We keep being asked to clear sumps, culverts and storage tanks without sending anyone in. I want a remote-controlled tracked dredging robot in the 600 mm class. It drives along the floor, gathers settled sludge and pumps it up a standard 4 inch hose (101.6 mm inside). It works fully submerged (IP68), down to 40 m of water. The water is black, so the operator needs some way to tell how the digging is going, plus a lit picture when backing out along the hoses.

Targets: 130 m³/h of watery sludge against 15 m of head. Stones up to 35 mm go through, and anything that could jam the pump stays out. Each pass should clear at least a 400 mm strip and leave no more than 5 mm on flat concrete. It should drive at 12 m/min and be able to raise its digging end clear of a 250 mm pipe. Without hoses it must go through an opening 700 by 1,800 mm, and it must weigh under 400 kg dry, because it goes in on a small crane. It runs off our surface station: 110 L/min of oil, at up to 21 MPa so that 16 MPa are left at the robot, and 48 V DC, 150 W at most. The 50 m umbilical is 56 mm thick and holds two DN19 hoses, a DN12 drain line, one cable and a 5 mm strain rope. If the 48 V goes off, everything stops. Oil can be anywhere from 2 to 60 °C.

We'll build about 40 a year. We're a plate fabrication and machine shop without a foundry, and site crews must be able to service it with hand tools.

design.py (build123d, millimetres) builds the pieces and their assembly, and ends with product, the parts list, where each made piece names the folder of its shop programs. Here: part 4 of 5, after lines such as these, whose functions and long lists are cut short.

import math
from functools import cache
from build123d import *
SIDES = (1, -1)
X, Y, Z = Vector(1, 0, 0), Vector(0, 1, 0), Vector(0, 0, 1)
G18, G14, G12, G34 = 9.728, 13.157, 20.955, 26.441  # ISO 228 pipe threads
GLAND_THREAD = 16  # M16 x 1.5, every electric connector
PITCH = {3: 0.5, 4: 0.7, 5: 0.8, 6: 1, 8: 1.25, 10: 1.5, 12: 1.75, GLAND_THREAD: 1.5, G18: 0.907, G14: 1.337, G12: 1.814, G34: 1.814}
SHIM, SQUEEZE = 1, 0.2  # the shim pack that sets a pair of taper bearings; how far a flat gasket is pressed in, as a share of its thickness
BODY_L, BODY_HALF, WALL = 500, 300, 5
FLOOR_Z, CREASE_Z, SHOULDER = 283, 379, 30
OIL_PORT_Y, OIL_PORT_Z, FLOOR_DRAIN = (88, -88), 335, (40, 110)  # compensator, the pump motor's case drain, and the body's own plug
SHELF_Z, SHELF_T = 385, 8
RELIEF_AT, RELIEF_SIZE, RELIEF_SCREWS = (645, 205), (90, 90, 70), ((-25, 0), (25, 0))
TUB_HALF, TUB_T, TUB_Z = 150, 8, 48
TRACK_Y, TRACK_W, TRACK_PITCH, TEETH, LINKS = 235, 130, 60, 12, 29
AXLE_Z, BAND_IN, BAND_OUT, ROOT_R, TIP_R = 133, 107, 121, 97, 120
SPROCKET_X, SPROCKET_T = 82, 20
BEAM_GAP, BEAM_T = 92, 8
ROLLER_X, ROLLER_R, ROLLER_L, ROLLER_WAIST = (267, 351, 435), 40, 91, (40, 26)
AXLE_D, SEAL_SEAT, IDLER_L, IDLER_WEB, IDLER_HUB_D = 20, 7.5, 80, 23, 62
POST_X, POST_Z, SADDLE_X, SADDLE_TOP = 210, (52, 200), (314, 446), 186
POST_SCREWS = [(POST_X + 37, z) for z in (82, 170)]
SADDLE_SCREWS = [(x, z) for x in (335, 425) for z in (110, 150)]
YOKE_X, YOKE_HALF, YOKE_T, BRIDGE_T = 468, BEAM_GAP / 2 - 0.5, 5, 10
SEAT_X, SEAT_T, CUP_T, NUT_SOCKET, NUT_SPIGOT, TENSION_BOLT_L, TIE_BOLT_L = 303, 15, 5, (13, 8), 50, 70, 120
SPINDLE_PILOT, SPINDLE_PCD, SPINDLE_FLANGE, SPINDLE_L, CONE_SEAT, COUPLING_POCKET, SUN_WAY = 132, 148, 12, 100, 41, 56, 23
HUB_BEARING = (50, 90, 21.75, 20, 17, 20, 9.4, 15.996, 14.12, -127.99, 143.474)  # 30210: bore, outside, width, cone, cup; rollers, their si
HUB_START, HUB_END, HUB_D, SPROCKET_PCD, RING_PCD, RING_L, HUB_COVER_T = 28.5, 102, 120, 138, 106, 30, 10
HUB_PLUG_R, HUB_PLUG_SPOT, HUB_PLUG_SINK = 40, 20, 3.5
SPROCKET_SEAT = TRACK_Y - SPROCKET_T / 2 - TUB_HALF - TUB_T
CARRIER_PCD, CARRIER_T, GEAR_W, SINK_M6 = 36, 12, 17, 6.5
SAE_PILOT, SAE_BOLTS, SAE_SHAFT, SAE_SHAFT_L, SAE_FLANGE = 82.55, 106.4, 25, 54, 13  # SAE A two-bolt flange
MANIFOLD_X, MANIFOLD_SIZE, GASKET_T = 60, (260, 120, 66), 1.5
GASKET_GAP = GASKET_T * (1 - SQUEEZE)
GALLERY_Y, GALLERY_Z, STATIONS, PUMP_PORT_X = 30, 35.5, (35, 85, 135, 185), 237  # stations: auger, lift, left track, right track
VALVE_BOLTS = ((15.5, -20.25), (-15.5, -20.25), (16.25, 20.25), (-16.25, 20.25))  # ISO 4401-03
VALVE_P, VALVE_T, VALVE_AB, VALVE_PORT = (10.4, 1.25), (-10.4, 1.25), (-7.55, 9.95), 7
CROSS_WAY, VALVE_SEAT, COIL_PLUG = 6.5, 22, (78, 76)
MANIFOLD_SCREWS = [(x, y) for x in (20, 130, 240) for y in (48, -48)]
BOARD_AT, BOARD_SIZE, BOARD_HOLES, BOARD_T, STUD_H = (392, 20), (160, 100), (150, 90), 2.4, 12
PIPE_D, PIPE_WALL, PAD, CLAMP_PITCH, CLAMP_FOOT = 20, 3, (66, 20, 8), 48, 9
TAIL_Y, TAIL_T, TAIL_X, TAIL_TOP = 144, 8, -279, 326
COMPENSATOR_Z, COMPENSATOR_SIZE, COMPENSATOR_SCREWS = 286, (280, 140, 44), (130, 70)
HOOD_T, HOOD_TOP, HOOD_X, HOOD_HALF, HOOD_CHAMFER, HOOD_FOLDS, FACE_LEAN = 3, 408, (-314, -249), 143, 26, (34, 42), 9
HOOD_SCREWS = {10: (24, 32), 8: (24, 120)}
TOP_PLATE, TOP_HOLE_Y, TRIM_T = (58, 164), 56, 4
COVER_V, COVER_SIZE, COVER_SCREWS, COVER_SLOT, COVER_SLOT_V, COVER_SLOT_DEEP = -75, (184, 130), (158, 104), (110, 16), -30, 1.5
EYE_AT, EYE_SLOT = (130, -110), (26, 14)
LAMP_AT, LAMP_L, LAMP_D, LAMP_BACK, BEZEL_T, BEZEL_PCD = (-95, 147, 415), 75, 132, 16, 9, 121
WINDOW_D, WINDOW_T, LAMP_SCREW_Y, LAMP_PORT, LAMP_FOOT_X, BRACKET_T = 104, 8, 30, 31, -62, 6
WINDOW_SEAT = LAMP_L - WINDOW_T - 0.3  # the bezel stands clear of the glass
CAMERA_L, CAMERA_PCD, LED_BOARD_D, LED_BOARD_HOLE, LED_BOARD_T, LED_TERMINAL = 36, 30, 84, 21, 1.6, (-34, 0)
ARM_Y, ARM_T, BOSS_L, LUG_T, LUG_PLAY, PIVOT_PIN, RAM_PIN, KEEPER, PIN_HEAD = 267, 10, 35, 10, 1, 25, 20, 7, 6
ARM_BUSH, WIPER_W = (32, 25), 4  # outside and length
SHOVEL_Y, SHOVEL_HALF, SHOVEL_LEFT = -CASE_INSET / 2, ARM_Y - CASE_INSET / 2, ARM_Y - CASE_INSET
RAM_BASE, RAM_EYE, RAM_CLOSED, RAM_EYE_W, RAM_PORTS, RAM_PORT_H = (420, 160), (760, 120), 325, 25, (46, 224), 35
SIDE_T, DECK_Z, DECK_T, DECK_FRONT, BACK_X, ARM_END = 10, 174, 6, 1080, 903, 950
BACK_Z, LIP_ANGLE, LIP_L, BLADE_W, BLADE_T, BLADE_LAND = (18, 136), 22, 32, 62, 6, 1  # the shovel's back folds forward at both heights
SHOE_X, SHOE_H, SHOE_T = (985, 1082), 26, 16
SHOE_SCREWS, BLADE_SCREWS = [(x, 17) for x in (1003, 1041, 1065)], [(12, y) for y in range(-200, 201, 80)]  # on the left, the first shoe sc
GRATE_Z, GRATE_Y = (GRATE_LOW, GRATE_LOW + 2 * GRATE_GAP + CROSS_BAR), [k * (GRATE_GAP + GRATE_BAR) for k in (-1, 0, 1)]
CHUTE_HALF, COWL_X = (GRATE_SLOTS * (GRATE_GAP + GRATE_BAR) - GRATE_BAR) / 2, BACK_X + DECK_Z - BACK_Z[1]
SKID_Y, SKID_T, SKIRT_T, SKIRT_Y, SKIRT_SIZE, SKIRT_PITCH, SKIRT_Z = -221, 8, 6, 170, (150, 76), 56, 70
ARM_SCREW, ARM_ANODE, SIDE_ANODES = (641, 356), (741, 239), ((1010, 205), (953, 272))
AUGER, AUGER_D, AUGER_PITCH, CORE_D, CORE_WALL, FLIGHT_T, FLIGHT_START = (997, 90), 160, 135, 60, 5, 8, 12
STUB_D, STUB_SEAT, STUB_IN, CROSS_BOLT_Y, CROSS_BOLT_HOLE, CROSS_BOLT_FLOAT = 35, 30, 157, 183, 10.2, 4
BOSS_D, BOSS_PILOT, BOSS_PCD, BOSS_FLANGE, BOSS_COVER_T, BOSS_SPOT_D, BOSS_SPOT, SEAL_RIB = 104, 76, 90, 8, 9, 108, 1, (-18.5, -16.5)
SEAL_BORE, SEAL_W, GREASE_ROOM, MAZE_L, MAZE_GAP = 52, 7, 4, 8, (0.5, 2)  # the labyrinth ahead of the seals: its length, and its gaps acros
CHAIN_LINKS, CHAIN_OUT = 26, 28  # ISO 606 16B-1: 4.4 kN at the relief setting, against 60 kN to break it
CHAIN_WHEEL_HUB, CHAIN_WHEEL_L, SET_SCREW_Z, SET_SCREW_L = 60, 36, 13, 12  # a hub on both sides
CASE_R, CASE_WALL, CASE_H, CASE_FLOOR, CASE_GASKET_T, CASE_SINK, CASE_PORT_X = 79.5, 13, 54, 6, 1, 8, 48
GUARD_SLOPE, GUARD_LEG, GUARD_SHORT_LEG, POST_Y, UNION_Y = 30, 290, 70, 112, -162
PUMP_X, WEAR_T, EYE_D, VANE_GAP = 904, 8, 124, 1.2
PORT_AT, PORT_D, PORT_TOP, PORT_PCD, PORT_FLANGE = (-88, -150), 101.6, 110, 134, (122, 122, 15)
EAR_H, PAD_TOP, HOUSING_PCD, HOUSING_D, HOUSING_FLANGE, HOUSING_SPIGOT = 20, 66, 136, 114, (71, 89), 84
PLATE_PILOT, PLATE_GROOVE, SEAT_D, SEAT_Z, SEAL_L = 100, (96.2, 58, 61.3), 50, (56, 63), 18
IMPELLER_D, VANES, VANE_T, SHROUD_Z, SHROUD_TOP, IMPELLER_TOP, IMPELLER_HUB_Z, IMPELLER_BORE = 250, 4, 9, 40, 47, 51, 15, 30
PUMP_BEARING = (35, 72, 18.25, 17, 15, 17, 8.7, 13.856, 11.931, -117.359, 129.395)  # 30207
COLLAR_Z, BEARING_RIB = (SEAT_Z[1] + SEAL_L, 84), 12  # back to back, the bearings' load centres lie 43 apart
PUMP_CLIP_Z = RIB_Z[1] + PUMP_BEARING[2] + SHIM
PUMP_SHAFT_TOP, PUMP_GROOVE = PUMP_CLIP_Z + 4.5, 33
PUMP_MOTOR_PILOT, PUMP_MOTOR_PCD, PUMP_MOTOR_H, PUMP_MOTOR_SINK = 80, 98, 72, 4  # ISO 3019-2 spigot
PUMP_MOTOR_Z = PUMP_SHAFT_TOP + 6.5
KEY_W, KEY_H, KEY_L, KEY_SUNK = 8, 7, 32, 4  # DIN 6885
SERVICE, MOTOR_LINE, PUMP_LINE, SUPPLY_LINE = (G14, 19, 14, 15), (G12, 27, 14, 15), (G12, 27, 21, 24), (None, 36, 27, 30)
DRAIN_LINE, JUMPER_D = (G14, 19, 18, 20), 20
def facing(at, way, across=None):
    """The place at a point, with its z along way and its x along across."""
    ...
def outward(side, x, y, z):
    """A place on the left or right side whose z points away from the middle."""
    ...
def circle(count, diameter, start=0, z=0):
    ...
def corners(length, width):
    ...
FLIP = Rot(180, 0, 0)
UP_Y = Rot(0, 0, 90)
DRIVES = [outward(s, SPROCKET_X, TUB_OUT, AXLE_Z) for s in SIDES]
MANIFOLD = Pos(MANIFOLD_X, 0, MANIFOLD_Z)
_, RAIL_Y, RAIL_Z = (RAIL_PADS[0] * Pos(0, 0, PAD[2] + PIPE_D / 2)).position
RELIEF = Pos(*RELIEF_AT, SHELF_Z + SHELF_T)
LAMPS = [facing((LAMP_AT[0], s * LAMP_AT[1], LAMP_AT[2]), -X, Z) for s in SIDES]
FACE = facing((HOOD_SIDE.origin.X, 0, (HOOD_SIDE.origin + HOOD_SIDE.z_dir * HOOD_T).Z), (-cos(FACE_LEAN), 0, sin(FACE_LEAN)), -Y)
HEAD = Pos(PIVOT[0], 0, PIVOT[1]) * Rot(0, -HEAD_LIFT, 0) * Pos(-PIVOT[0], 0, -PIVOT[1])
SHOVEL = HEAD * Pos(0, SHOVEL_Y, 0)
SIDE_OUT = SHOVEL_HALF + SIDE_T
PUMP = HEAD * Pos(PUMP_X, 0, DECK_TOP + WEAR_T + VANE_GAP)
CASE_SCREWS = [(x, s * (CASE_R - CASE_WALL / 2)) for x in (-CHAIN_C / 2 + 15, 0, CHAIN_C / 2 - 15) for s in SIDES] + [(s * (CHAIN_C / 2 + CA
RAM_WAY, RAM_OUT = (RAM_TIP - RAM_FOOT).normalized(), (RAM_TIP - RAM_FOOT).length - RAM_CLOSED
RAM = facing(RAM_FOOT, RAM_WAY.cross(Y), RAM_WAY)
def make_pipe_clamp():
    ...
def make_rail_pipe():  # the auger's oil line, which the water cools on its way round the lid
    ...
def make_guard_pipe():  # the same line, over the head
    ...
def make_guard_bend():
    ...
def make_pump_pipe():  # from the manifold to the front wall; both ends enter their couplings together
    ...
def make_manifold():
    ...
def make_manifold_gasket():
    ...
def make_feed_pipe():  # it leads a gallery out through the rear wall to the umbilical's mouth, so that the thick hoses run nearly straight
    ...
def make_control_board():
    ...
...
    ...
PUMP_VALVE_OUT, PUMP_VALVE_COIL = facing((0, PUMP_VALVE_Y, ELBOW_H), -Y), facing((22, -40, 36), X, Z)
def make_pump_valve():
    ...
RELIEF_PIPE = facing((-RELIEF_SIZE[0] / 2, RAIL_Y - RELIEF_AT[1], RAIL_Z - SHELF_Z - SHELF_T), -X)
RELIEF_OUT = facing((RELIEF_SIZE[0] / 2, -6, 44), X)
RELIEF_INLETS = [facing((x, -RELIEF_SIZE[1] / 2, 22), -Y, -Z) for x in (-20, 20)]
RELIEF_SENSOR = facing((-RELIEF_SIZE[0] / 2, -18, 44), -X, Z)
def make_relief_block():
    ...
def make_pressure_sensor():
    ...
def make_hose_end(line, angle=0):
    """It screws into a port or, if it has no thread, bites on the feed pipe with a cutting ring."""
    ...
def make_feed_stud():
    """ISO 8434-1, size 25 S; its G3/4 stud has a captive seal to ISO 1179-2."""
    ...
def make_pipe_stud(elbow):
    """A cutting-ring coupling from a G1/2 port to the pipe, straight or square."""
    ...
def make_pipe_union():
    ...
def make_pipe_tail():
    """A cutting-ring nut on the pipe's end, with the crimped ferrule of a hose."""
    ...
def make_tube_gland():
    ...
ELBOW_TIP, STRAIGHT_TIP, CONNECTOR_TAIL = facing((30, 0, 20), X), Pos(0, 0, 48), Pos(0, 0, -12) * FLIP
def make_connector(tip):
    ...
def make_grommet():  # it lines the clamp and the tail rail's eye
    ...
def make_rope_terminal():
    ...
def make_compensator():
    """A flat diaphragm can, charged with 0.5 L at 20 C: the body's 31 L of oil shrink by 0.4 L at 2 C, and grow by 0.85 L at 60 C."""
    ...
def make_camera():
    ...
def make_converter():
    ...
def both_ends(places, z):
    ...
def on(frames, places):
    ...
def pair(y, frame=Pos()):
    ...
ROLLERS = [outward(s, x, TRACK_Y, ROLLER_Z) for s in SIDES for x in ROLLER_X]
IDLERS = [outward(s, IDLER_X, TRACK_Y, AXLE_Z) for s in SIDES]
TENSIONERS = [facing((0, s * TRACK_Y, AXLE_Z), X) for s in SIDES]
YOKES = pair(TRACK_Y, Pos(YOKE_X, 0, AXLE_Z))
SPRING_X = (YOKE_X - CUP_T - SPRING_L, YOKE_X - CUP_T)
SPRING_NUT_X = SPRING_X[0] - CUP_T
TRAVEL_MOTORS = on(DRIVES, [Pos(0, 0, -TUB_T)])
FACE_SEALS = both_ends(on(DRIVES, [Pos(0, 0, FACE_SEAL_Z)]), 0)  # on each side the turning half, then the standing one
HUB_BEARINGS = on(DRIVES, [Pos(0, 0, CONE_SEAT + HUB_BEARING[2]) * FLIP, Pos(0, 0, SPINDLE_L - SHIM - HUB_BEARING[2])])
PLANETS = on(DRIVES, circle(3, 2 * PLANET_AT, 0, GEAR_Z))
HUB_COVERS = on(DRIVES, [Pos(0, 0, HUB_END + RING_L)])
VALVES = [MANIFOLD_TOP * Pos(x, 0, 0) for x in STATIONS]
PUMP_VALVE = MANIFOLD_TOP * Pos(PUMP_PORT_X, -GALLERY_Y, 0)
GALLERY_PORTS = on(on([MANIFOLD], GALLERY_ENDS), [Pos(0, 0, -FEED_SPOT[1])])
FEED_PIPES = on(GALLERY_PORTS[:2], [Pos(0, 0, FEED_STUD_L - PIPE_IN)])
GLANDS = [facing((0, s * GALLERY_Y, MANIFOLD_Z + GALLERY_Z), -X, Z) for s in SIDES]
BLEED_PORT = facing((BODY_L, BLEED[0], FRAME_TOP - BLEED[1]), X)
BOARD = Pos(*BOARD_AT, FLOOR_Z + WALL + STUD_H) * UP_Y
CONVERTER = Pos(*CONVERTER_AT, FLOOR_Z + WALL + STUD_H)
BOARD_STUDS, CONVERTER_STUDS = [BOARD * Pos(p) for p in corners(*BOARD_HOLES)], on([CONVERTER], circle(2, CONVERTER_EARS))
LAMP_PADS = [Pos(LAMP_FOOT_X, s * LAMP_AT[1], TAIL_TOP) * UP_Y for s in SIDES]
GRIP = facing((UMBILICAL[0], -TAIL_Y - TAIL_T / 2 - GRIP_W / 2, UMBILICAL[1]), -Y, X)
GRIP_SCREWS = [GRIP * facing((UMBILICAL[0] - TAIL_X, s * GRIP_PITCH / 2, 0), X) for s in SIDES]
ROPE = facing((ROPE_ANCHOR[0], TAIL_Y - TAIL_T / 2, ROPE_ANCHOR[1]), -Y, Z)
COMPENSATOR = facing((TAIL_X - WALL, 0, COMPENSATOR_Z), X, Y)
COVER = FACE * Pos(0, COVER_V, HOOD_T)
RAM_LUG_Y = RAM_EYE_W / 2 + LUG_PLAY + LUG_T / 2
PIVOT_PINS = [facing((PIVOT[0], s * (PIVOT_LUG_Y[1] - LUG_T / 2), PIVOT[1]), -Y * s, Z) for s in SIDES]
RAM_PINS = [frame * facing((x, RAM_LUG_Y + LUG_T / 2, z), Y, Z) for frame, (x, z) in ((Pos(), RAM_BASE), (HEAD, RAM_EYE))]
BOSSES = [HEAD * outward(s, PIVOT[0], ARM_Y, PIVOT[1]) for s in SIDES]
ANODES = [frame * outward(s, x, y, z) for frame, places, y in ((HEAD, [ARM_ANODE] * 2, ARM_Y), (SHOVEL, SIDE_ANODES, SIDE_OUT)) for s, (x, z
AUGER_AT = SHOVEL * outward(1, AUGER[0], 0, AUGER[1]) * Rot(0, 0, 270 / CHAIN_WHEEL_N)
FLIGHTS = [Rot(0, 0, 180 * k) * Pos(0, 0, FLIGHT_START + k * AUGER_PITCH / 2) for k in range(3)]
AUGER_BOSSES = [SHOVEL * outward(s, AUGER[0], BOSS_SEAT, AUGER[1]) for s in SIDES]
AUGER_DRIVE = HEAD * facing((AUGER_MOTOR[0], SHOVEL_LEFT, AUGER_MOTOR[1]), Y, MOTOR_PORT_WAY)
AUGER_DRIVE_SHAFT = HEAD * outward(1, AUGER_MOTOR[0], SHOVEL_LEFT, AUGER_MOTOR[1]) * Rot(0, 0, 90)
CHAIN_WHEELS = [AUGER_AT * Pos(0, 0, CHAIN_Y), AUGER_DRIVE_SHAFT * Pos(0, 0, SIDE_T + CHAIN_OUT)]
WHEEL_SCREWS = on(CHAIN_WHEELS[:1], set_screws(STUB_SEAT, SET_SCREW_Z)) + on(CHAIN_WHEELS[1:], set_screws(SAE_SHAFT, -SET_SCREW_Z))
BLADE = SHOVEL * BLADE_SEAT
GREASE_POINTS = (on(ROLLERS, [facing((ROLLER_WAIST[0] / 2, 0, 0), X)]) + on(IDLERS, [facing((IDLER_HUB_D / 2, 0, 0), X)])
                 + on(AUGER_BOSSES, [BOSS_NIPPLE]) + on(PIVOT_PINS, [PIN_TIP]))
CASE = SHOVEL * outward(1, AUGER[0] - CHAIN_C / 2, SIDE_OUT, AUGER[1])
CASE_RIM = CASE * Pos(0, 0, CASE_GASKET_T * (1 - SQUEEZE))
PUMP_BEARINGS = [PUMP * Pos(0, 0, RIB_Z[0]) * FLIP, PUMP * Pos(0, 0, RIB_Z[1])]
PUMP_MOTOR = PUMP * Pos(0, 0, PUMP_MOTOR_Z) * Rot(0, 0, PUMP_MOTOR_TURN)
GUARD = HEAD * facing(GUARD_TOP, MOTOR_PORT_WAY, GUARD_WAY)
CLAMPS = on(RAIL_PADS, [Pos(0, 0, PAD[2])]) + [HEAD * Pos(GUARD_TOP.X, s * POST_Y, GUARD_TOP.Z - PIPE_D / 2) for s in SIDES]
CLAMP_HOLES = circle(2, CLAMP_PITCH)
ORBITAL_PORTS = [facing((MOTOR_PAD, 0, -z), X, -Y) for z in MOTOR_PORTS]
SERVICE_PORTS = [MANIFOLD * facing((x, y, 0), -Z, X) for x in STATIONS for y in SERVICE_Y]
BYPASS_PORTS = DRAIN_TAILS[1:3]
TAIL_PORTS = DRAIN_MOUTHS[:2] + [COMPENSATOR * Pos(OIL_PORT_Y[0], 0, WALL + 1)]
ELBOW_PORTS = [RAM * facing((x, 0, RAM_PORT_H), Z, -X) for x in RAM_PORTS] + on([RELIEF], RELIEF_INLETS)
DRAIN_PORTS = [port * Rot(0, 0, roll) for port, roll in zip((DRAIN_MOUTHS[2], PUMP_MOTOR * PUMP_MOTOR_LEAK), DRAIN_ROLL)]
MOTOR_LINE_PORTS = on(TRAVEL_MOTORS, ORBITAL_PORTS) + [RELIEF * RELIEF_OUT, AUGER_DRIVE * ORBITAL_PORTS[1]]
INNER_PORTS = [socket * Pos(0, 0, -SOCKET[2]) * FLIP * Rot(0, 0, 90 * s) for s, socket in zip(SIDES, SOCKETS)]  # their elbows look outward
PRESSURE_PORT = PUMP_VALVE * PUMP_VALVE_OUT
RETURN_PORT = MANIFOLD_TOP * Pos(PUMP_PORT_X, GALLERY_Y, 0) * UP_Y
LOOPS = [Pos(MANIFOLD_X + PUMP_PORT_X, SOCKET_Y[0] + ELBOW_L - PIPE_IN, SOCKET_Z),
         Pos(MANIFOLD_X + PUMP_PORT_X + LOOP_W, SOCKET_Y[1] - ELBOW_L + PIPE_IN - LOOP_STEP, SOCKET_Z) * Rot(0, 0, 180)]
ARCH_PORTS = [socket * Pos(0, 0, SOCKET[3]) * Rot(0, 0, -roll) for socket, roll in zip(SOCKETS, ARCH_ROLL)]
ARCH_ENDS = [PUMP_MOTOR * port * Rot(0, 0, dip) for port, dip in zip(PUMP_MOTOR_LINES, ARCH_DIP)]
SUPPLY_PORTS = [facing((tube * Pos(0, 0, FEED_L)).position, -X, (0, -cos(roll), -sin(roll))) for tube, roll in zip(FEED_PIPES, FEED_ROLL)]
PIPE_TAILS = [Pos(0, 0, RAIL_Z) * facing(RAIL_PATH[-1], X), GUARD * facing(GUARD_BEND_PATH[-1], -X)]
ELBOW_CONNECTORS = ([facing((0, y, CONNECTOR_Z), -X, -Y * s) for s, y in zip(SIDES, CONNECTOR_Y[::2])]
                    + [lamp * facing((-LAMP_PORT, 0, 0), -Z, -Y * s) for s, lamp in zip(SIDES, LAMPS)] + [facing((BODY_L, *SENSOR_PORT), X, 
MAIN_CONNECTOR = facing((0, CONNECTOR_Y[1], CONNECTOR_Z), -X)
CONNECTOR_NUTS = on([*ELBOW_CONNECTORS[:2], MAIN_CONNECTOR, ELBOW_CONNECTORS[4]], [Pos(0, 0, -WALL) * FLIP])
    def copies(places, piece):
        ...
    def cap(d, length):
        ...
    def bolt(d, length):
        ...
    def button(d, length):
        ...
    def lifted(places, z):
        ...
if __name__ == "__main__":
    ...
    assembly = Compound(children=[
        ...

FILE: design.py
        *copies([Pos(sum(SADDLE_X) / 2, 0, 0) * Rot(0, 0, a) for a in (0, 180)], make_beam_saddle()),  # Beam saddle
        *copies(pair(TRACK_Y, Pos(SEAT_X, 0, AXLE_Z)), make_spring_seat()),  # Spring seat
        *copies([outward(s, x, TUB_HALF, z) * FLIP for s in SIDES for x, z in POST_SCREWS + SADDLE_SCREWS], cap(8, 16)),  # Frame screw
        *copies(ROLLERS, make_bottom_roller()),  # Bottom roller
        *copies(ROLLERS, make_roller_axle()),  # Roller axle
        *copies(both_ends(ROLLERS, ROLLER_L / 2 - 28) + both_ends(IDLERS, IDLER_L / 2 - 28), make_ring(AXLE_D, 26.06, 20)),  # Wheel bush
        *copies(both_ends(ROLLERS, ROLLER_L / 2 - SEAL_SEAT) + both_ends(IDLERS, IDLER_L / 2 - SEAL_SEAT), make_lip_seal(AXLE_D, 35, 7)),  # Wheel seal
        *copies(GREASE_POINTS, make_grease_nipple()),  # Grease nipple
        *copies(both_ends(ROLLERS, BEAM_GAP / 2 + BEAM_T), button(10, 25)),  # Roller screw
        *copies(IDLERS, make_idler_hub()),  # Idler hub
        *copies(both_ends(IDLERS, IDLER_WEB), make_idler_disc()),  # Idler disc
        *copies(IDLERS, make_idler_axle()),  # Idler axle
        *copies(both_ends(IDLERS, BEAM_GAP / 2 + BEAM_T + 0.5), make_ring(10.5, 30, 2.5)),  # Idler washer
        *copies(both_ends(IDLERS, BEAM_GAP / 2 + BEAM_T + 3), button(10, 20)),  # Idler screw
        *copies(YOKES, make_yoke_bridge()),  # Yoke bridge
        *copies(on(YOKES, pair(YOKE_HALF - YOKE_T / 2)), make_yoke_cheek()),  # Yoke cheek
        *copies(on(TENSIONERS, [Pos(0, 0, SPRING_NUT_X + NUT_SOCKET[1] - TENSION_BOLT_L) * FLIP]), bolt(12, TENSION_BOLT_L)),  # Tension bolt
        *copies(on(TENSIONERS, [Pos(0, 0, SEAT_X - SEAT_T) * FLIP]), make_nut(12, 18, 10.8)),  # Tension nut
        *copies(on(TENSIONERS, [Pos(0, 0, YOKE_X) * FLIP]), make_spring_cup()),  # Spring cup
        *copies(lifted(TENSIONERS, SPRING_NUT_X), make_spring_nut()),  # Spring nut
        *copies(lifted(TENSIONERS, YOKE_X + BRIDGE_T), bolt(12, TIE_BOLT_L)),  # Tie bolt
        *copies(lifted(TENSIONERS, SPRING_X[0]), make_recoil_spring()),  # Recoil spring
        *copies([Pos(SPROCKET_X, s * TRACK_Y, AXLE_Z) * Rot(90, 0, 0) for s in SIDES], make_track()),  # Track

        *copies(DRIVES, make_spindle()),  # Spindle
        *copies(on(DRIVES, circle(8, SPINDLE_PCD, 22.5, SPINDLE_FLANGE)), cap(8, 20)),  # Spindle screw
        *copies(TRAVEL_MOTORS, make_orbital_motor(137)),  # Travel motor
        *copies(TRAVEL_MOTORS, make_orbital_shaft()),  # Travel motor shaft
        *copies(lifted(TRAVEL_MOTORS, 1.3), make_o_ring(82, 2)),  # Travel motor seal
        *copies(on(on(TRAVEL_MOTORS, circle(2, SAE_BOLTS, 90, -SAE_FLANGE)), [FLIP]), cap(12, 30)),  # Travel motor screw
        *copies(DRIVES, make_sun_shaft()),  # Sun shaft
        *copies(lifted(DRIVES, SPINDLE_L), make_planet_carrier()),  # Planet carrier
        *copies(PLANETS, make_planet()),  # Planet
        *copies(lifted(DRIVES, HUB_END), make_ring_gear()),  # Ring gear
        *copies(on(DRIVES, circle(3, CARRIER_PCD, 0, SPINDLE_L - 11)), make_carrier_dowel()),  # Carrier dowel
        *copies(on(DRIVES, circle(3, CARRIER_PCD, 60, SPINDLE_L + CARRIER_T - SINK_M6)), cap(6, 16)),  # Carrier screw
        *copies(HUB_BEARINGS, make_cup(*HUB_BEARING)),  # Hub bearing cup
        *copies(HUB_BEARINGS, make_cone(*HUB_BEARING)),  # Hub bearing cone
        *copies(lifted(DRIVES, SPINDLE_L - SHIM), make_ring(50.1, 62, SHIM)),  # Hub shim
        *copies(DRIVES, make_seal_holder()),  # Seal holder
        *copies(FACE_SEALS, make_face_seal_ring()),  # Hub seal
        *copies(lifted(FACE_SEALS, 6), make_o_ring(84, 6.5)),  # Hub seal toric
        *copies(on(DRIVES, [OIL_WAY * Pos(0, 0, -1)]), make_set_screw(8, 8)),  # Oil way plug
        *copies(on(DRIVES, [OIL_WAY_PORT]) + [PUMP * PUMP_OIL_PORTS[0]], make_bladder(G18, 14, 30, 70)),  # Drive compensator
        *copies(DRIVES, make_drive_hub()),  # Drive hub
        *copies(HUB_COVERS, make_hub_cover()),  # Hub cover
        *copies(on(HUB_COVERS, circle(8, RING_PCD, 22.5, HUB_COVER_T - SINK_M6)), cap(6, 45)),  # Ring screw
        *copies(on(HUB_COVERS, [Pos(HUB_PLUG_R, 0, HUB_COVER_T - HUB_PLUG_SINK)])
                + [MANIFOLD * facing((x + u, s * MANIFOLD_SIZE[1] / 2, GALLERY_Z), Y * s) for s, u in ((1, VALVE_T[0]), (-1, VALVE_P[0])) for x in STATIONS]
                + [BLEED_PORT, CASE_RIM * CASE_DRAIN, PUMP * PUMP_OIL_PORTS[1]],
                make_plug(G18, 8, 14, 3, 5)),  # Small plug
        *copies(lifted(DRIVES, SPROCKET_SEAT), make_sprocket()),  # Sprocket
        *copies(on(DRIVES, circle(6, SPROCKET_PCD, 15, SPROCKET_SEAT + SPROCKET_T)), cap(8, 30)),  # Sprocket screw

        MANIFOLD * make_manifold(),  # Manifold-1
        MANIFOLD * Pos(0, 0, (GASKET_T - GASKET_GAP) / 2) * make_manifold_gasket(),  # Manifold gasket-1
        *copies([Pos(MANIFOLD_X + x, y, FLOOR_Z) * FLIP for x, y in MANIFOLD_SCREWS], cap(8, 20)),  # Manifold screw
        *copies(GALLERY_PORTS[2:], make_plug(G12, 14, 26, 4, 10)),  # Gallery plug
        *copies(VALVES[:1] + VALVES[2:], make_valve()),  # Proportional valve
        VALVES[1] * make_valve(),  # Lift valve-1
        *copies(on(VALVES, [Pos(u, v, VALVE_SEAT) for u, v in VALVE_BOLTS]), cap(5, 30)),  # Valve screw
        PUMP_VALVE * make_pump_valve(),  # Pump valve-1
        *copies(GALLERY_PORTS[:2], make_feed_stud()),  # Feed stud
        *copies(FEED_PIPES, make_feed_pipe()),  # Feed pipe
        *copies(GLANDS, make_tube_gland()),  # Tube gland
        *copies(lifted(GLANDS, -WALL - 5), make_nut(40, 46, 5)),  # Gland nut
        *copies(LOOPS, make_pump_pipe()),  # Pump pipe
        BOARD * make_control_board(),  # Control board-1
        CONVERTER * make_converter(),  # Converter-1
        *copies(lifted(BOARD_STUDS, BOARD_T) + lifted(CONVERTER_STUDS, 2) + on(LAMPS, circle(3, CAMERA_PCD, 0, LAMP_BACK + CAMERA_L + LED_BOARD_T)), cap(3, 8)),  # Board screw
        RELIEF * make_relief_block(),  # Relief block-1
        *copies([RELIEF * Pos(x, y, -SHELF_T) * FLIP for x, y in RELIEF_SCREWS], cap(8, 20)),  # Relief screw
        RELIEF * RELIEF_SENSOR * make_pressure_sensor(),  # Pressure sensor-1
        *copies([RELIEF * RELIEF_PIPE, PRESSURE_PORT], make_pipe_stud(False)),  # Pipe stud
        Pos(0, 0, RAIL_Z) * make_rail_pipe(),  # Rail pipe-1
        *copies(CLAMPS, make_pipe_clamp()),  # Pipe clamp
        *copies(lifted(on(CLAMPS, CLAMP_HOLES), CLAMP_FOOT), cap(6, 16)),  # Clamp screw

        Pos() * make_hood(),  # Hood-1
        FACE * make_hood_face(),  # Hood face-1
        Pos(sum(HOOD_X) / 2, 0, HOOD_TOP) * make_hood_top_plate(),  # Hood top plate-1
        *copies([FACE * Pos(s * EYE_AT[0], EYE_AT[1], HOOD_T) for s in SIDES], make_eye_pad()),  # Eye pad
        COVER * make_face_cover(),  # Face cover-1
        *copies([COVER * Pos(u, v, TRIM_T) for u, v in corners(*COVER_SCREWS)], button(6, 12)),  # Cover screw
        *copies(hood_screw_places(HOOD_SCREWS[10], HOOD_T), button(10, 16)),  # Upper hood screw
        *copies(hood_screw_places(HOOD_SCREWS[8], HOOD_T), button(8, 16)),  # Lower hood screw
        *copies([GRIP * Rot(0, 0, a) for a in (180, 0)], make_umbilical_clamp()),  # Umbilical clamp
        GRIP * make_grommet(),  # Umbilical grommet-1
        *copies(GRIP_SCREWS, make_ring(8.4, 24, 2)),  # Umbilical washer
        *copies(lifted(GRIP_SCREWS, 2), cap(8, 100)),  # Umbilical screw
        ROPE * make_rope_terminal(),  # Rope terminal-1
        *copies([ROPE, ROPE * Pos(0, 0, -TAIL_T) * FLIP], make_nut(8, 13, 6.8)),  # Rope nut
        COMPENSATOR * make_compensator(),  # Compensator-1
        *copies([COMPENSATOR * Pos(u, v, WALL) for u, v in corners(*COMPENSATOR_SCREWS)], cap(8, 16)),  # Compensator screw
        *copies(pair(LAMP_AT[1]), make_lamp_bracket()),  # Lamp bracket
        *copies(lifted(on(LAMP_PADS, CLAMP_HOLES), PAD[2] + BRACKET_T) + on(LAMPS, [Pos(0, s * LAMP_SCREW_Y, -BRACKET_T) * FLIP for s in SIDES]), cap(6, 12)),  # Bracket screw
        *copies(LAMPS, make_lamp_housing()),  # Lamp housing
        *copies(lifted(LAMPS, LAMP_BACK), make_camera()),  # Camera
        *copies(lifted(LAMPS, LAMP_BACK + CAMERA_L), make_lamp_board()),  # Lamp board
        *copies(lifted(LAMPS, WINDOW_SEAT), make_ring(0, WINDOW_D, WINDOW_T)),  # Lamp window
        *copies(lifted(LAMPS, LAMP_L - 1.65), make_o_ring(WINDOW_D - 0.5, 2.5)),  # Window seal
        *copies(lifted(LAMPS, LAMP_L), make_lamp_bezel()),  # Lamp bezel
        *copies(on(LAMPS, circle(6, BEZEL_PCD, 30, LAMP_L + BEZEL_T - 4.5)), cap(4, 12)),  # Bezel screw

        HEAD * Pos(0, ARM_Y - ARM_T / 2, 0) * make_left_lift_arm(),  # Left lift arm-1
        HEAD * Pos(0, ARM_T / 2 - ARM_Y, 0) * make_lift_arm(),  # Lift arm-1
        HEAD * Pos(0, (RUNNER_IN + ARM_Y - ARM_T) / 2, 0) * make_arm_spacer(),  # Arm spacer-1
        *copies(BOSSES, make_arm_boss()),  # Arm boss
        *copies(lifted(BOSSES, -BOSS_L / 2), make_arm_bush()),  # Arm bush
        *copies(both_ends(lifted(BOSSES, -BOSS_L / 2), ARM_BUSH[1] / 2), make_wiper()),  # Arm wiper
        *copies(PIVOT_PINS, make_pivot_pin()),  # Pivot pin
        *copies(RAM_PINS, make_cylinder_pin()),  # Cylinder pin
        *copies([p * Pos(d / 2 + KEEPER, 0, PIN_HEAD) for pins, d in ((PIVOT_PINS, PIVOT_PIN), (RAM_PINS, RAM_PIN)) for p in pins], cap(6, 12)),  # Keeper screw
        RAM * make_cylinder_barrel(),  # Cylinder barrel-1
        RAM * Pos(RAM_OUT, 0, 0) * make_cylinder_rod(),  # Cylinder rod-1
        SHOVEL * Pos(0, SIDE_OUT - SIDE_T / 2, 0) * make_left_side_plate(),  # Left side plate-1
        SHOVEL * Pos(0, SIDE_T / 2 - SIDE_OUT, 0) * make_right_side_plate(),  # Right side plate-1
        HEAD * make_case_guard(),  # Case guard-1
        HEAD * make_deck(),  # Deck-1
        SHOVEL * make_shovel_back(),  # Shovel back-1
        SHOVEL * make_suction_chute(),  # Suction chute-1
        *copies(pair(CHUTE_HALF + WALL / 2, SHOVEL), make_chute_side()),  # Chute side
        *copies([SHOVEL * Pos(0, y, 0) for y in GRATE_Y], make_grate_bar()),  # Grate bar
        SHOVEL * Pos(BACK_X + WALL, 0, sum(GRATE_Z) / 2) * make_cross_bar(),  # Cross bar-1
        BLADE * make_scraper_blade(),  # Scraper blade-1
        *copies([BLADE * Pos(x, y, BLADE_T + WALL) for x, y in BLADE_SCREWS], button(6, 10)),  # Blade screw
        *copies(pair(SHOVEL_HALF - SHOE_T / 2, SHOVEL), make_shoe()),  # Shoe
        *copies([SHOVEL * facing((x, s * (SHOVEL_HALF - SHOE_T), z), -Y * s) for s in SIDES for x, z in SHOE_SCREWS], make_screw("ISO10642", 6, 25)),  # Shoe screw
        *copies(pair(RAM_LUG_Y, HEAD), make_head_lug()),  # Head lug
        HEAD * Pos(0, SKID_Y, 0) * make_skid(),  # Skid-1
        *copies(pair(POST_Y, HEAD), make_pipe_post()),  # Pipe post
        *copies(pair(SKIRT_Y, SHOVEL * Pos(BACK_X, 0, SKIRT_Z)), make_skirt()),  # Skirt
        *copies([SHOVEL * facing((BACK_X - SKIRT_T, y, SKIRT_Z), -X) for y in SKIRT_SCREWS], make_ring(6.4, 18, 1.6)),  # Skirt washer
        *copies([SHOVEL * facing((BACK_X + WALL, y, SKIRT_Z), X) for y in SKIRT_SCREWS], bolt(6, 25)),  # Skirt screw
        *copies([SHOVEL * facing((BACK_X - SKIRT_T - 1.6, y, SKIRT_Z), -X) for y in SKIRT_SCREWS], make_nut(6, 10, 7)),  # Skirt nut
        *copies(lifted(ANODES, -ARM_T - 10), make_ring(10, 36, 10)),  # Anode
        *copies(ANODES, button(10, 20)),  # Anode screw
        *copies([HEAD * outward(s, ARM_SCREW[0], ARM_Y, ARM_SCREW[1]) for s in SIDES], button(8, 10)),  # Arm screw
        GUARD * make_guard_pipe(),  # Guard pipe-1
        GUARD * make_guard_bend(),  # Guard bend-1

        GUARD * facing((0, UNION_Y, 0), Y) * make_pipe_union(),  # Pipe union-1
        *copies([AUGER_DRIVE * ORBITAL_PORTS[0] * Rot(0, 0, 180), RETURN_PORT, *INNER_PORTS], make_pipe_stud(True)),  # Pipe elbow

        AUGER_AT * make_auger_tube(),  # Auger tube-1
        *copies(both_ends([AUGER_AT], 0), make_auger_hub()),  # Auger hub
        *copies(on([AUGER_AT], FLIGHTS), make_left_flight()),  # Left flight
        *copies(on([AUGER_AT * FLIP], FLIGHTS), make_right_flight()),  # Right flight
        AUGER_AT * make_drive_stub(),  # Drive stub-1
        AUGER_AT * FLIP * make_idle_stub(),  # Idle stub-1
        *copies([AUGER_AT * facing((CORE_D / 2, 0, s * CROSS_BOLT_Y), X) for s in SIDES], cap(10, 75)),  # Cross bolt
        *copies([AUGER_AT * facing((-CORE_D / 2, 0, s * CROSS_BOLT_Y), -X) for s in SIDES], make_nut(10, 16, 11.4)),  # Cross nut
        *copies(AUGER_BOSSES, make_auger_bearing_housing()),  # Auger bearing housing
        *copies(lifted(AUGER_BOSSES, BOSS_FLANGE - 16), make_ring(40.1, 62, 16)),  # Auger bearing outer ring
        *copies(lifted(AUGER_BOSSES, BOSS_FLANGE - 16), make_ring(STUB_SEAT, 40, 16)),  # Auger bearing inner ring
        *copies(both_ends([AUGER_AT * UP_Y], BEARING_OUT), make_circlip(STUB_SEAT, STUB_GROOVE)),  # Stub circlip
        *copies(on(AUGER_BOSSES, [Pos(0, 0, SEAL_RIB[0]) * FLIP, Pos(0, 0, SEAL_RIB[1])]), make_lip_seal(STUB_D, SEAL_BORE, SEAL_W)),  # Shaft seal
        *copies(on(AUGER_BOSSES[:1], circle(4, BOSS_PCD, 45, BOSS_FLANGE)), make_screw("ISO10642", 6, 16)),  # Housing screw
        AUGER_BOSSES[1] * Pos(0, 0, BOSS_FLANGE) * make_bearing_cover(),  # Bearing cover-1
        *copies(on(AUGER_BOSSES[1:], circle(4, BOSS_PCD, 45, BOSS_FLANGE + BOSS_COVER_T - 6)), cap(6, 20)),  # Bearing cover screw
        AUGER_DRIVE * make_orbital_motor(147),  # Auger motor-1
        AUGER_DRIVE_SHAFT * make_orbital_shaft(),  # Auger motor shaft-1
        *copies(on([AUGER_DRIVE], circle(2, SAE_BOLTS, 90, -SAE_FLANGE - 2)), make_ring(10.5, 20, 2)),  # Auger motor washer
        *copies(on(on([AUGER_DRIVE], circle(2, SAE_BOLTS, 90, -SAE_FLANGE - 2)), [FLIP]), cap(10, 25)),  # Auger motor screw
        AUGER_AT * facing((STUB_SEAT / 2 - KEY_SUNK, 0, STUB_KEY_Y), X, Z) * make_key(),  # Stub key-1
        CHAIN_WHEELS[0] * make_chain_wheel(),  # Chain wheel-1
        CHAIN_WHEELS[1] * make_motor_chain_wheel(),  # Motor chain wheel-1
        *copies(WHEEL_SCREWS, make_set_screw(6, SET_SCREW_L)),  # Set screw
        CASE * Pos(0, 0, CHAIN_OUT) * make_chain(),  # Chain-1
        CASE * Pos(0, 0, -CASE_GASKET_T * SQUEEZE / 2) * make_chain_case_gasket(),  # Chain case gasket-1
        CASE_RIM * make_chain_case(),  # Chain case-1
        CASE_RIM * CASE_FILLER * make_bladder(G14, 19, 48, 72),  # Case compensator-1
        *copies([CASE_RIM * Pos(u, v, CASE_H - CASE_SINK) for u, v in CASE_SCREWS], cap(5, 55)),  # Case screw

        PUMP * Pos(0, 0, -VANE_GAP) * make_wear_plate(),  # Wear plate-1
        PUMP * make_volute_shim(),  # Volute shim-1
        PUMP * make_volute(),  # Volute-1
        *copies([HEAD * Pos(PUMP_X + x, y, DECK_Z) * FLIP for x, y in PUMP_SCREWS], button(10, 30)),  # Pump screw
        PUMP * make_seal_plate(),  # Seal plate-1
        PUMP * make_pump_housing(),  # Pump housing-1
        PUMP * Pos(0, 0, PLATE_GROOVE[1] + 1.65) * make_o_ring(96, 2.5),  # Volute seal-1
        PUMP * Pos(0, 0, HOUSING_FLANGE[0] - 1.3) * make_o_ring(HOUSING_SPIGOT, 2),  # Housing seal-1
        PUMP_MOTOR * Pos(0, 0, -1.3) * make_o_ring(PUMP_MOTOR_PILOT, 2),  # Pump motor seal-1
        *copies(on([PUMP], circle(6, HOUSING_PCD, 30, HOUSING_FLANGE[1])), cap(8, 35)),  # Pump housing screw
        *copies(PUMP_BEARINGS, make_cup(*PUMP_BEARING)),  # Pump bearing cup
        *copies(PUMP_BEARINGS, make_cone(*PUMP_BEARING)),  # Pump bearing cone
        PUMP * Pos(0, 0, PUMP_CLIP_Z - SHIM) * make_ring(35.1, 45, SHIM),  # Pump shim-1
        PUMP * Pos(0, 0, PUMP_CLIP_Z) * make_circlip(PUMP_BEARING[0], PUMP_GROOVE),  # Pump circlip-1
        PUMP * make_pump_shaft(),  # Pump shaft-1
        PUMP * Pos(0, 0, SEAT_Z[0]) * make_ring(37, SEAT_D + 0.08, SEAT_Z[1] - SEAT_Z[0]),  # Seal seat-1
        PUMP * Pos(0, 0, COLLAR_Z[0]) * FLIP * make_seal_head(),  # Seal head-1
        PUMP * facing((IMPELLER_BORE / 2 - KEY_SUNK, 0, IMPELLER_KEYSEAT[0]), X, Z) * make_key(),  # Impeller key-1
        PUMP * make_impeller(),  # Impeller-1
        PUMP * Pos(0, 0, IMPELLER_HUB_Z - 3) * make_ring(10.5, 40, 3),  # Impeller washer-1
        PUMP * Pos(0, 0, IMPELLER_HUB_Z - 5) * make_ring(10.7, 16.6, 2),  # Impeller lock washer-1
        PUMP * Pos(0, 0, IMPELLER_HUB_Z - 5) * FLIP * bolt(10, 20),  # Impeller screw-1
        PUMP_MOTOR * make_pump_motor(),  # Pump motor-1
        PUMP * Pos(0, 0, PUMP_MOTOR_Z) * make_pump_motor_shaft(),  # Pump motor shaft-1
        *copies(on([PUMP_MOTOR], circle(4, PUMP_MOTOR_PCD, 45, PUMP_MOTOR_H - PUMP_MOTOR_SINK)), cap(8, 80)),  # Pump motor screw
        PUMP * Pos(*PORT_AT, PORT_TOP - (GASKET_T - GASKET_GAP) / 2) * make_nozzle_gasket(),  # Nozzle gasket-1
        PUMP * Pos(*PORT_AT, PORT_TOP + GASKET_GAP) * make_nozzle(),  # Nozzle-1
        *copies(lifted(on([PUMP], PORT_SCREWS), PORT_TOP + GASKET_GAP + 10), cap(8, 25)),  # Nozzle screw

        *copies(SERVICE_PORTS + TAIL_PORTS[::2] + BYPASS_PORTS, make_hose_end(SERVICE)),  # Service hose end
        TAIL_PORTS[1] * make_hose_end(DRAIN_LINE),  # Drain line end-1
        *copies(ELBOW_PORTS + DRAIN_PORTS[1:], make_hose_end(SERVICE, 90)),  # Service hose elbow
        *copies(DRAIN_PORTS[:1], make_hose_end(SERVICE, 45)),  # Drain hose end
        *copies(MOTOR_LINE_PORTS, make_hose_end(MOTOR_LINE)),  # Motor hose end
        *copies(ARCH_PORTS, make_hose_end(PUMP_LINE, 45)),  # Pump hose end
        *copies(ARCH_ENDS, make_hose_end(PUMP_LINE, 90)),  # Pump hose elbow
        *copies(SUPPLY_PORTS, make_hose_end(SUPPLY_LINE, 90)),  # Supply hose end
        *copies(PIPE_TAILS, make_pipe_tail()),  # Pipe hose end
        *copies(ELBOW_CONNECTORS, make_connector(ELBOW_TIP)),  # Elbow connector
        MAIN_CONNECTOR * make_connector(STRAIGHT_TIP),  # Main connector-1
        *copies(CONNECTOR_NUTS, make_nut(GLAND_THREAD, 22, 5)),  # Connector nut
    ])

    def n(name, *numbers):
        return [f"{name}-{k}" for k in numbers or [1]]

    def upto(name, last, first=1):
        return n(name, *range(first, last + 1))

    def of(name, k, each=1, skip=0):
        """The k-th lot of a piece's copies, counted from 0."""
        return upto(name, skip + each * (k + 1), skip + each * k + 1)

    def way(place):
        return Plane(place).z_dir

    def thread(d, place, length, male=False):
        return {"male": male, "d": d, "pitch": PITCH.get(d, 1.5), "from": place.position, "to": (place * Pos(0, 0, -length)).position}

    def tapped(d, places, length):
        return [thread(d, p, length) for p in places]

    def stud(d, length):
        return [thread(d, Pos(), length, True)]

    def made(material, finish, *names):
        return {name: {"folder": name.lower().replace(" ", "_"), "material": material, "finish": finish} for name in names}

    def unit(what, material, finish, grams, threads=()):
        return {"bought": what, "material": material, "finish": finish, "grams": grams, **({"threads": list(threads)} if threads else {})}

    GREEN, STAINLESS = "#6cc414 paint", "stainless steel"
    GEAR_SET = "planetary reducer set 5:1, 500 N m, module 1.5: sun shaft, carrier with three planets, ring gear"
    TRAVEL_MOTOR = "orbital hydraulic motor 50 cm3, SAE A, 25 mm keyed shaft, high-pressure shaft seal, 100 N m, 16 MPa"
    AUGER_MOTOR_NAME = "orbital hydraulic motor 125 cm3, SAE A, 25 mm keyed shaft, high-pressure shaft seal, 270 N m, 16 MPa"
    GEROTOR_MOTOR = ("high-speed gerotor hydraulic motor 50 cm3, 80 mm spigot, splined shaft ISO 14 6 x 18 x 22, 115 N m, 16 MPa, 2000 r/min, "
                     "high-pressure shaft seal 3 MPa, with anti-cavitation valve and check valves from the case to the return")
    CYLINDER = "hydraulic cylinder 40/25 x 150 with double pilot-operated check valve, eye ends for 20 mm pins, 210 bar"
    PUMP_SEAL = "mechanical seal 35 mm, silicon carbide on tungsten carbide, with spring"
    HUB_SEAL = "metal face seal 80 x 92 x 20, two chilled iron rings with NBR torics"
    screws = {
        "ISO4762": {"M3x8": ["Board"], "M4x12": ["Bezel"], "M5x30": ["Valve"], "M5x55": ["Case"], "M6x12": ["Bracket", "Keeper"], "M6x16": ["Carrier", "Clamp"],
                    "M6x20": ["Bearing cover"], "M6x45": ["Ring"], "M8x12": ["Lid"], "M8x16": ["Frame", "Compensator"], "M8x20": ["Spindle", "Manifold", "Relief"],
                    "M8x25": ["Nozzle"], "M8x30": ["Sprocket"], "M8x35": ["Pump housing"], "M8x80": ["Pump motor"], "M8x100": ["Umbilical"], "M10x25": ["Auger motor"], "M12x30": ["Travel motor"]},
        "ISO7380": {"M6x10": ["Blade"], "M6x12": ["Cover"], "M8x10": ["Arm"], "M8x16": ["Belly", "Lower hood"], "M10x16": ["Upper hood"], "M10x20": ["Idler", "Anode"], "M10x25": ["Roller"], "M10x30": ["Pump"]},
        "ISO4017": {"M6x25": ["Skirt"], "M10x20": ["Impeller"]},
        "ISO10642": {"M6x16": ["Housing"], "M6x25": ["Shoe"]},
    }
    # Zinc-flake screws are class 12.9, the others A4-70; every screw without a lock nut goes in with medium-strength thread locker
    screw_finish = {**dict.fromkeys(("Lid", "Bearing cover", "Ring", "Sprocket", "Spindle", "Carrier", "Travel motor", "Valve", "Frame"), "black zinc flake"),
                    **dict.fromkeys(("Cover", "Clamp", "Anode", "Arm", "Roller"), GREEN)}

    def hose_end(line, bend, grams):
        size = {G14: "G1/4", G12: "G1/2"}[line[0]]
        return unit(f"crimped swivel hose end {size} with captive seal, {bend}, for {line[2]} mm hose, 25 MPa", "stainless steel 316", STAINLESS, grams, stud(line[0], 11 if line[0] == G14 else 13))

    pieces = {
        **made("mild steel S235", GREEN, "Body pan", "Left body side", "Right body side", "Tub back", "Cross member", "Belly plate", "Tail plate", "Wall socket", "Drain socket", "Pad", "Pipe clamp",
               "Hood", "Hood face", "Hood top plate", "Eye pad", "Face cover", "Beam post", "Beam saddle", "Deck", "Shovel back", "Suction chute", "Chute side", "Case guard"),
        **made("structural steel S355", GREEN, "Lid frame", "Lid", "Tub side", "Cylinder lug", "Pivot lug", "Valve shelf", "Tail rail", "Outer beam plate", "Inner beam plate",
               "Cross rib", "Rail pipe", "Spring seat", "Spring cup", "Yoke bridge", "Yoke cheek", "Idler hub", "Idler disc", "Lift arm", "Arm boss", "Left side plate",
               "Right side plate", "Head lug", "Skid", "Pipe post", "Auger tube", "Auger hub", "Left flight", "Right flight", "Spring nut", "Grate bar", "Lifting eye", "Guard pipe",
               "Left lift arm", "Arm spacer", "Cross bar", "Tail floor"),
        **made("structural steel S355", "black paint", "Feed pipe"),
        **made("structural steel S355", "zinc steel", "Pump pipe"),
        **made("steel C45", GREEN, "Seal holder", "Bottom roller", "Drive hub", "Hub cover", "Auger bearing housing", "Bearing cover", "Pump housing"),
        **made("alloy steel 42CrMo4", GREEN, "Spindle", "Volute", "Impeller"),
        **made("stainless steel 420", STAINLESS, "Roller axle", "Idler axle", "Pivot pin", "Cylinder pin", "Drive stub", "Idle stub", "Pump shaft", "Seal plate"),  # bar bought quenched and tempered
        **made("wear steel 450 HB", GREEN, "Sprocket", "Wear plate", "Scraper blade", "Shoe"),
        **made("stainless steel 316", STAINLESS, "Lamp housing", "Lamp bezel", "Lamp bracket", "Volute shim", "Guard bend"),
        **made("stainless steel 316", "grey steel", "Nozzle"),
        **made("aluminium 6061-T6", "aluminium", "Manifold"),
        **made("aluminium 6061-T6", GREEN, "Chain case"),
        **made("spring steel", "black paint", "Recoil spring"),
        **made("acetal (POM)", "black plastic", "Umbilical clamp"),
        **made("rubber NBR", "black rubber", "Manifold gasket", "Chain case gasket", "Nozzle gasket", "Skirt"),
        **made("FR4", "green", "Control board", "Lamp board"),
        **{f"{use} screw": {"bought": f"{standard} {size}", "finish": screw_finish.get(use, STAINLESS)} for standard, sizes in screws.items() for size, uses in sizes.items() for use in uses},
        **{name: {"bought": what, "finish": STAINLESS} for name, what in (
            ("Tension bolt", "ISO4017 M12x70"), ("Tension nut", "ISO4032 M12"), ("Cross bolt", "ISO4762 M10x75"), ("Cross nut", "ISO7040 M10"), ("Set screw", "ISO4026 M6x12"),
            ("Tie bolt", "ISO4017 M12x120"), ("Oil way plug", "ISO4026 M8x8"), ("Rope nut", "ISO4032 M8"), ("Skirt nut", "ISO7040 M6"), ("Auger motor washer", "ISO7089 M10"))},
        **{name: unit(f"hexagon weld nut DIN929 M{d}", "mild steel S235", GREEN, grams, tapped(d, [Pos(0, 0, WELD_NUT[d][1])], WELD_NUT[d][1]))
           for name, d, grams in (("Small weld nut", 6, 3), ("Weld nut", 8, 6), ("Large weld nut", 10, 11))},
        "Carrier dowel": unit("coiled spring pin ISO 8748 8 x 20, heavy duty, 53 kN in double shear", "spring steel", "oiled spring steel", 5),
        "Hub shim": unit("shim ring 50 x 62 x 1, steel, DIN 988", "steel", "steel", 8),
        "Pump shim": unit("shim ring 35 x 45 x 1, steel, DIN 988", "steel", "steel", 5),
        "Pump circlip": unit("shaft circlip DIN 471 35 x 1.5", "spring steel", "blackened steel", 4),
        "Stub circlip": unit("shaft circlip DIN 471 30 x 1.5", "spring steel", "blackened steel", 3),
        **{name: {"bought": f"ORING {size}", "material": "rubber NBR", "finish": "black rubber"}
           for name, size in (("Window seal", "103.5x2.5"), ("Volute seal", "96x2.5"), ("Housing seal", "84x2"), ("Pump motor seal", "80x2"), ("Travel motor seal", "82x2"))},
        "Lid seal": unit("O-ring 430 x 5.33, NBR", "rubber NBR", "black rubber", 38),
        "Idler washer": unit("large washer ISO7093 M10", "stainless steel 316", STAINLESS, 12),
        "Skirt washer": unit("large washer ISO7093 M6", "stainless steel 316", STAINLESS, 3),
        "Impeller washer": unit("shaft end washer 10.5 x 40 x 3", "stainless steel 316", STAINLESS, 28),
        "Impeller lock washer": unit("wedge lock washer pair DIN25201 M10", "stainless steel 316", STAINLESS, 2),
        "Umbilical washer": unit("large washer ISO7093 M8", "stainless steel 316", STAINLESS, 6),
        **dict.fromkeys(("Stub key", "Impeller key"), unit("parallel key DIN6885 B 8 x 7 x 32, steel C45", "steel C45", "steel", 14)),
        "Grease nipple": unit("flush grease nipple M6, DIN 3405 A", "stainless steel 316", STAINLESS, 2, stud(6, 5.5)),
        "Filler": unit("self-sealing quick coupling nipple G1/4 with dust cap", "stainless steel 316", STAINLESS, 60, stud(G14, 11)),
        "Umbilical grommet": unit("slit rubber grommet with collar, 56 x 63 x 47", "rubber NBR", "black rubber", 42),
        "Rope terminal": unit("swaged stud terminal M8 for 5 mm wire rope, 14 kN", "stainless steel 316", STAINLESS, 42, [thread(8, Pos(0, 0, 12), 42, True)]),
        "Drive compensator": unit("screw-in bladder pressure compensator G1/8, 30 mL, 0.2 bar over ambient", "stainless steel 316", STAINLESS, 130, stud(G18, 8)),
        "Case compensator": unit("screw-in bladder pressure compensator G1/4, 80 mL, 0.2 bar over ambient", "stainless steel 316", STAINLESS, 260,
                                 stud(G14, 11)),  # charged with 35 mL at 20 C: the case's litre of oil shrinks by 13 mL at 2 C, and grows by 28 at 60 C
        "Ear plug": unit("push-in blanking plug for a 28 mm hole", "rubber EPDM", "#6cc414 rubber", 3),
        "Small plug": unit("screw plug DIN908 G1/8 with captive seal", "stainless steel 316", STAINLESS, 7, stud(G18, 8)),
        "Drain plug": unit("screw plug DIN908 G1/4 with captive seal", "stainless steel 316", STAINLESS, 16, stud(G14, 12)),
        "Gallery plug": unit("screw plug DIN908 G1/2 with captive seal", "stainless steel 316", STAINLESS, 48, stud(G12, 14)),
        "Weld bush": unit("tapped weld bush M3, 7 x 12", "mild steel S235", "steel", 3, tapped(3, [Pos(0, 0, STUD_H)], 9)),
        "Anode": unit("zinc anode disc 36 x 10 with M10 steel insert", "zinc", "zinc", 68, tapped(10, [Pos(0, 0, 10)], 10)),  # its seat is left bare of paint
        "Wheel bush": unit("sintered bronze bush 20 x 26 x 20", "sintered bronze", "bronze", 29),
        "Arm bush": unit("bronze bush 25 x 32 x 25 with grease groove", "phosphor bronze", "bronze", 67),
        "Arm wiper": unit("pivot pin dust seal 25 x 32 x 4, nbr", "rubber NBR", "black rubber", 2),
        "Wheel seal": unit("rotary pressure shaft seal 20 x 35 x 7, 10 bar, nbr", "rubber NBR", "black rubber", 10),  # its lip faces the slurry
        "Shaft seal": unit("rotary pressure shaft seal 35 x 52 x 7, 10 bar, nbr", "rubber NBR", "black rubber", 18),  # back to back with grease between; the outer lip faces the greased labyrinth
        "Hub seal": unit(HUB_SEAL, "cast iron", "grey steel", 70),
        "Hub seal toric": unit(HUB_SEAL, "rubber NBR", "black rubber", 11),
        "Seal seat": unit(PUMP_SEAL, "tungsten carbide", "grey steel", 70),
        "Seal head": unit(PUMP_SEAL, "stainless steel 316", STAINLESS, 65),
        "Hub bearing cup": unit("taper roller bearing 30210, 50 x 90 x 21.75", "bearing steel 100Cr6", "ground steel", 178),
        "Hub bearing cone": unit("taper roller bearing 30210, 50 x 90 x 21.75", "bearing steel 100Cr6", "ground steel", 362),
        "Pump bearing cup": unit("taper roller bearing 30207, 35 x 72 x 18.25", "bearing steel 100Cr6", "ground steel", 106),
        "Pump bearing cone": unit("taper roller bearing 30207, 35 x 72 x 18.25", "bearing steel 100Cr6", "ground steel", 214),
        "Auger bearing outer ring": unit("stainless ball bearing 6206-2RS, 30 x 62 x 16", "stainless steel 440C", "ground steel", 135),
        "Auger bearing inner ring": unit("stainless ball bearing 6206-2RS, 30 x 62 x 16", "stainless steel 440C", "ground steel", 65),
        "Track": unit("steel-cored rubber track 130 x 60 x 29", "rubber NR", "dark grey rubber", 9500),
        "Travel motor": unit(TRAVEL_MOTOR, "cast iron", GREEN, 5000, tapped(G12, ORBITAL_PORTS, 15)),
        "Travel motor shaft": unit(TRAVEL_MOTOR, "steel", "steel", 600),
        "Auger motor": unit(AUGER_MOTOR_NAME, "cast iron", GREEN, 5400, tapped(G12, ORBITAL_PORTS, 15)),
        "Auger motor shaft": unit(AUGER_MOTOR_NAME, "steel", "steel", 600),
        "Pump motor": unit(GEROTOR_MOTOR, "cast iron", GREEN, 4600, tapped(G12, PUMP_MOTOR_LINES, 15) + tapped(G14, [PUMP_MOTOR_LEAK], 15)),
        "Pump motor shaft": unit(GEROTOR_MOTOR, "steel", "steel", 1100),
        "Sun shaft": unit(GEAR_SET, "case-hardening steel 16MnCr5", "steel", 320),
        "Planet carrier": unit(GEAR_SET, "alloy steel 42CrMo4", "steel", 430),
        "Planet": unit(GEAR_SET, "case-hardening steel 16MnCr5", "steel", 110),
        "Ring gear": unit(GEAR_SET, "alloy steel 42CrMo4", GREEN, 1150),
        "Cylinder barrel": unit(CYLINDER, "steel", GREEN, 2400, tapped(G14, [Pos(x, 0, RAM_PORT_H) for x in RAM_PORTS], 12)),
        "Cylinder rod": unit(CYLINDER, "steel, hard chromed", "chrome", 1469),
        **{name: unit(f"double-hub sprocket 16B-1, 13 hardened teeth, bore {bore}, keyway 8", "steel C45", "steel", grams,
                      tapped(6, [facing(u * CHAIN_WHEEL_HUB / 2 + Z * z, u) for u in (X, Y)], (CHAIN_WHEEL_HUB - bore) / 2))
           for name, bore, z, grams in (("Chain wheel", STUB_SEAT, SET_SCREW_Z, 1200), ("Motor chain wheel", SAE_SHAFT, -SET_SCREW_Z, 1260))},
        "Chain": unit("roller chain 16B-1, simplex, 26 pitches", "steel", "grey steel", 1790),
        "Proportional valve": unit("proportional 4/3 valve ISO 4401-03, closed centre, two coils 24 V 0.8 A, 25 MPa", "cast iron", "blackened steel", 1900),
        "Lift valve": unit("proportional 4/3 valve ISO 4401-03, A and B vented to T in the centre, two coils 24 V 0.8 A, 25 MPa", "cast iron", "blackened steel", 1900),
        "Pump valve": unit("pressure-compensated proportional 2-way flow regulator with adjustable G1/2 stud, 0 to 85 L/min at 1 MPa drop or more, normally shut, coil 24 V 0.8 A, 25 MPa",
                           "steel", "zinc steel", 1600, stud(G12, 13) + tapped(G12, [PUMP_VALVE_OUT], 15)),
        "Relief block": unit("cross-port relief valve block, set to 14 MPa, with gauge port", "aluminium", GREEN, 1800, tapped(G12, [RELIEF_PIPE, RELIEF_OUT], 15)
                             + tapped(G14, [*RELIEF_INLETS, RELIEF_SENSOR], 13) + tapped(8, [Pos(p) * FLIP for p in RELIEF_SCREWS], 15)),
        "Pressure sensor": unit("submersible pressure sensor G1/4, 25 MPa, 24 V, 4-20 mA", "stainless steel 316", "black plastic", 140, stud(G14, 11)),
        "Compensator": unit("diaphragm pressure compensator 1.4 L, 0.3 bar over ambient, with relief valve", "aluminium", "black anodised aluminium", 1850,
                            tapped(G14, [Pos(OIL_PORT_Y[0], 0, WALL + 1)], 13) + tapped(8, [Pos(p) for p in corners(*COMPENSATOR_SCREWS)], 13)),
        "Converter": unit("potted DC-DC converter 48 V to 24 V, 10 A, with input fuse", "aluminium", "aluminium", 280),
        "Camera": unit("camera module 2 MP, 24 V 2 W, analogue HD video", "aluminium", "black anodised aluminium", 70, stud(6, 7) + tapped(3, circle(3, CAMERA_PCD, 0, CAMERA_L), 9)),
        "Lamp window": unit("toughened glass disc 104 x 8", "glass", "clear", 170),
        "Tube gland": unit("stainless gland M40x1.5 for 25 mm tube, with O-ring", "stainless steel 316", STAINLESS, 230, stud(40, 12)),
        "Gland nut": unit("hex lock nut M40x1.5, 46 across flats, 5 high", "stainless steel 316", STAINLESS, 23, tapped(40, [Pos(0, 0, 5)], 5)),
        "Connector nut": unit("hex lock nut M16x1.5, 22 across flats, 5 high", "stainless steel 316", STAINLESS, 9, tapped(GLAND_THREAD, [Pos(0, 0, 5)], 5)),
        "Elbow connector": unit("underwater bulkhead connector M16x1.5, 4 poles, with O-ring and keyed elbow plug", "stainless steel 316", STAINLESS, 90, stud(GLAND_THREAD, 12)),
        "Main connector": unit("underwater bulkhead connector M16x1.5, 8 poles, 10 A, with O-ring and keyed plug", "stainless steel 316", STAINLESS, 95, stud(GLAND_THREAD, 12)),
        "Feed stud": unit("cutting-ring stud coupling G3/4 with captive seal to 25 mm pipe, 40 MPa", "stainless steel 316", STAINLESS, 400, stud(G34, 16)),
        "Pipe stud": unit("cutting-ring stud coupling G1/2 with captive seal to 20 mm pipe", "stainless steel 316", STAINLESS, 130, stud(G12, 13)),
        "Pipe elbow": unit("adjustable cutting-ring elbow G1/2 with captive seal to 20 mm pipe", "stainless steel 316", STAINLESS, 210, stud(G12, 13)),
        "Pipe hose end": unit("crimped hose end with cutting ring for 20 mm pipe, 25 MPa", "stainless steel 316", STAINLESS, 170),
        "Pipe union": unit("cutting-ring union for 20 mm pipe", "stainless steel 316", GREEN, 150),
        "Service hose end": hose_end(SERVICE, "straight", 60),
        "Service hose elbow": hose_end(SERVICE, "90 degrees", 70),
        "Drain hose end": hose_end(SERVICE, "45 degrees", 65),
        "Motor hose end": hose_end(MOTOR_LINE, "straight", 110),
        "Drain line end": hose_end(DRAIN_LINE, "straight", 75),
        "Pump hose end": hose_end(PUMP_LINE, "45 degrees", 175),
        "Pump hose elbow": hose_end(PUMP_LINE, "90 degrees", 190),
        "Supply hose end": unit("crimped hose end with cutting ring for 25 mm pipe, 90 degrees, for 27 mm hose, 25 MPa", "stainless steel 316", STAINLESS, 480),
    }

    def hinge(name, parent, place, **more):
        return {"name": name, "type": "hinge", "on": parent, "moves": name, "at": place.position, "axis": Y, **more}

    def join(kind, these, those):
        return [[a, b, kind] for a in these for b in those]

    def put(names, toward=None, travel=60):
        return {"put": names, **({"from": toward, "travel": travel} if toward is not None else {})}

    def led(names, *path):
        return {"put": names, "path": list(path)}

    def each(names, places, travel=40):
        return [put([name], way(place), travel) for name, place in zip(names, places)]

    def built(name, steps, toward, travel):
        return [{"group": name, "steps": steps}, put([f"@{name}"], toward, travel)]

    def wheel_inside(lot, out):
        """Bushes and seals go into wheel number lot from both ends."""
        return [put(n(name, 2 * lot + 1 + end), out * (1 - 2 * end), 40) for name in ("Wheel bush", "Wheel seal") for end in (0, 1)] + [put(of("Grease nipple", lot), X, 90)]

    UP, AHEAD = way(HEAD), Plane(HEAD).x_dir
    bodies, joints, couples, joins, stops, springs, drives, track_order = {"chassis": []}, [], [], [], [], [], [], []
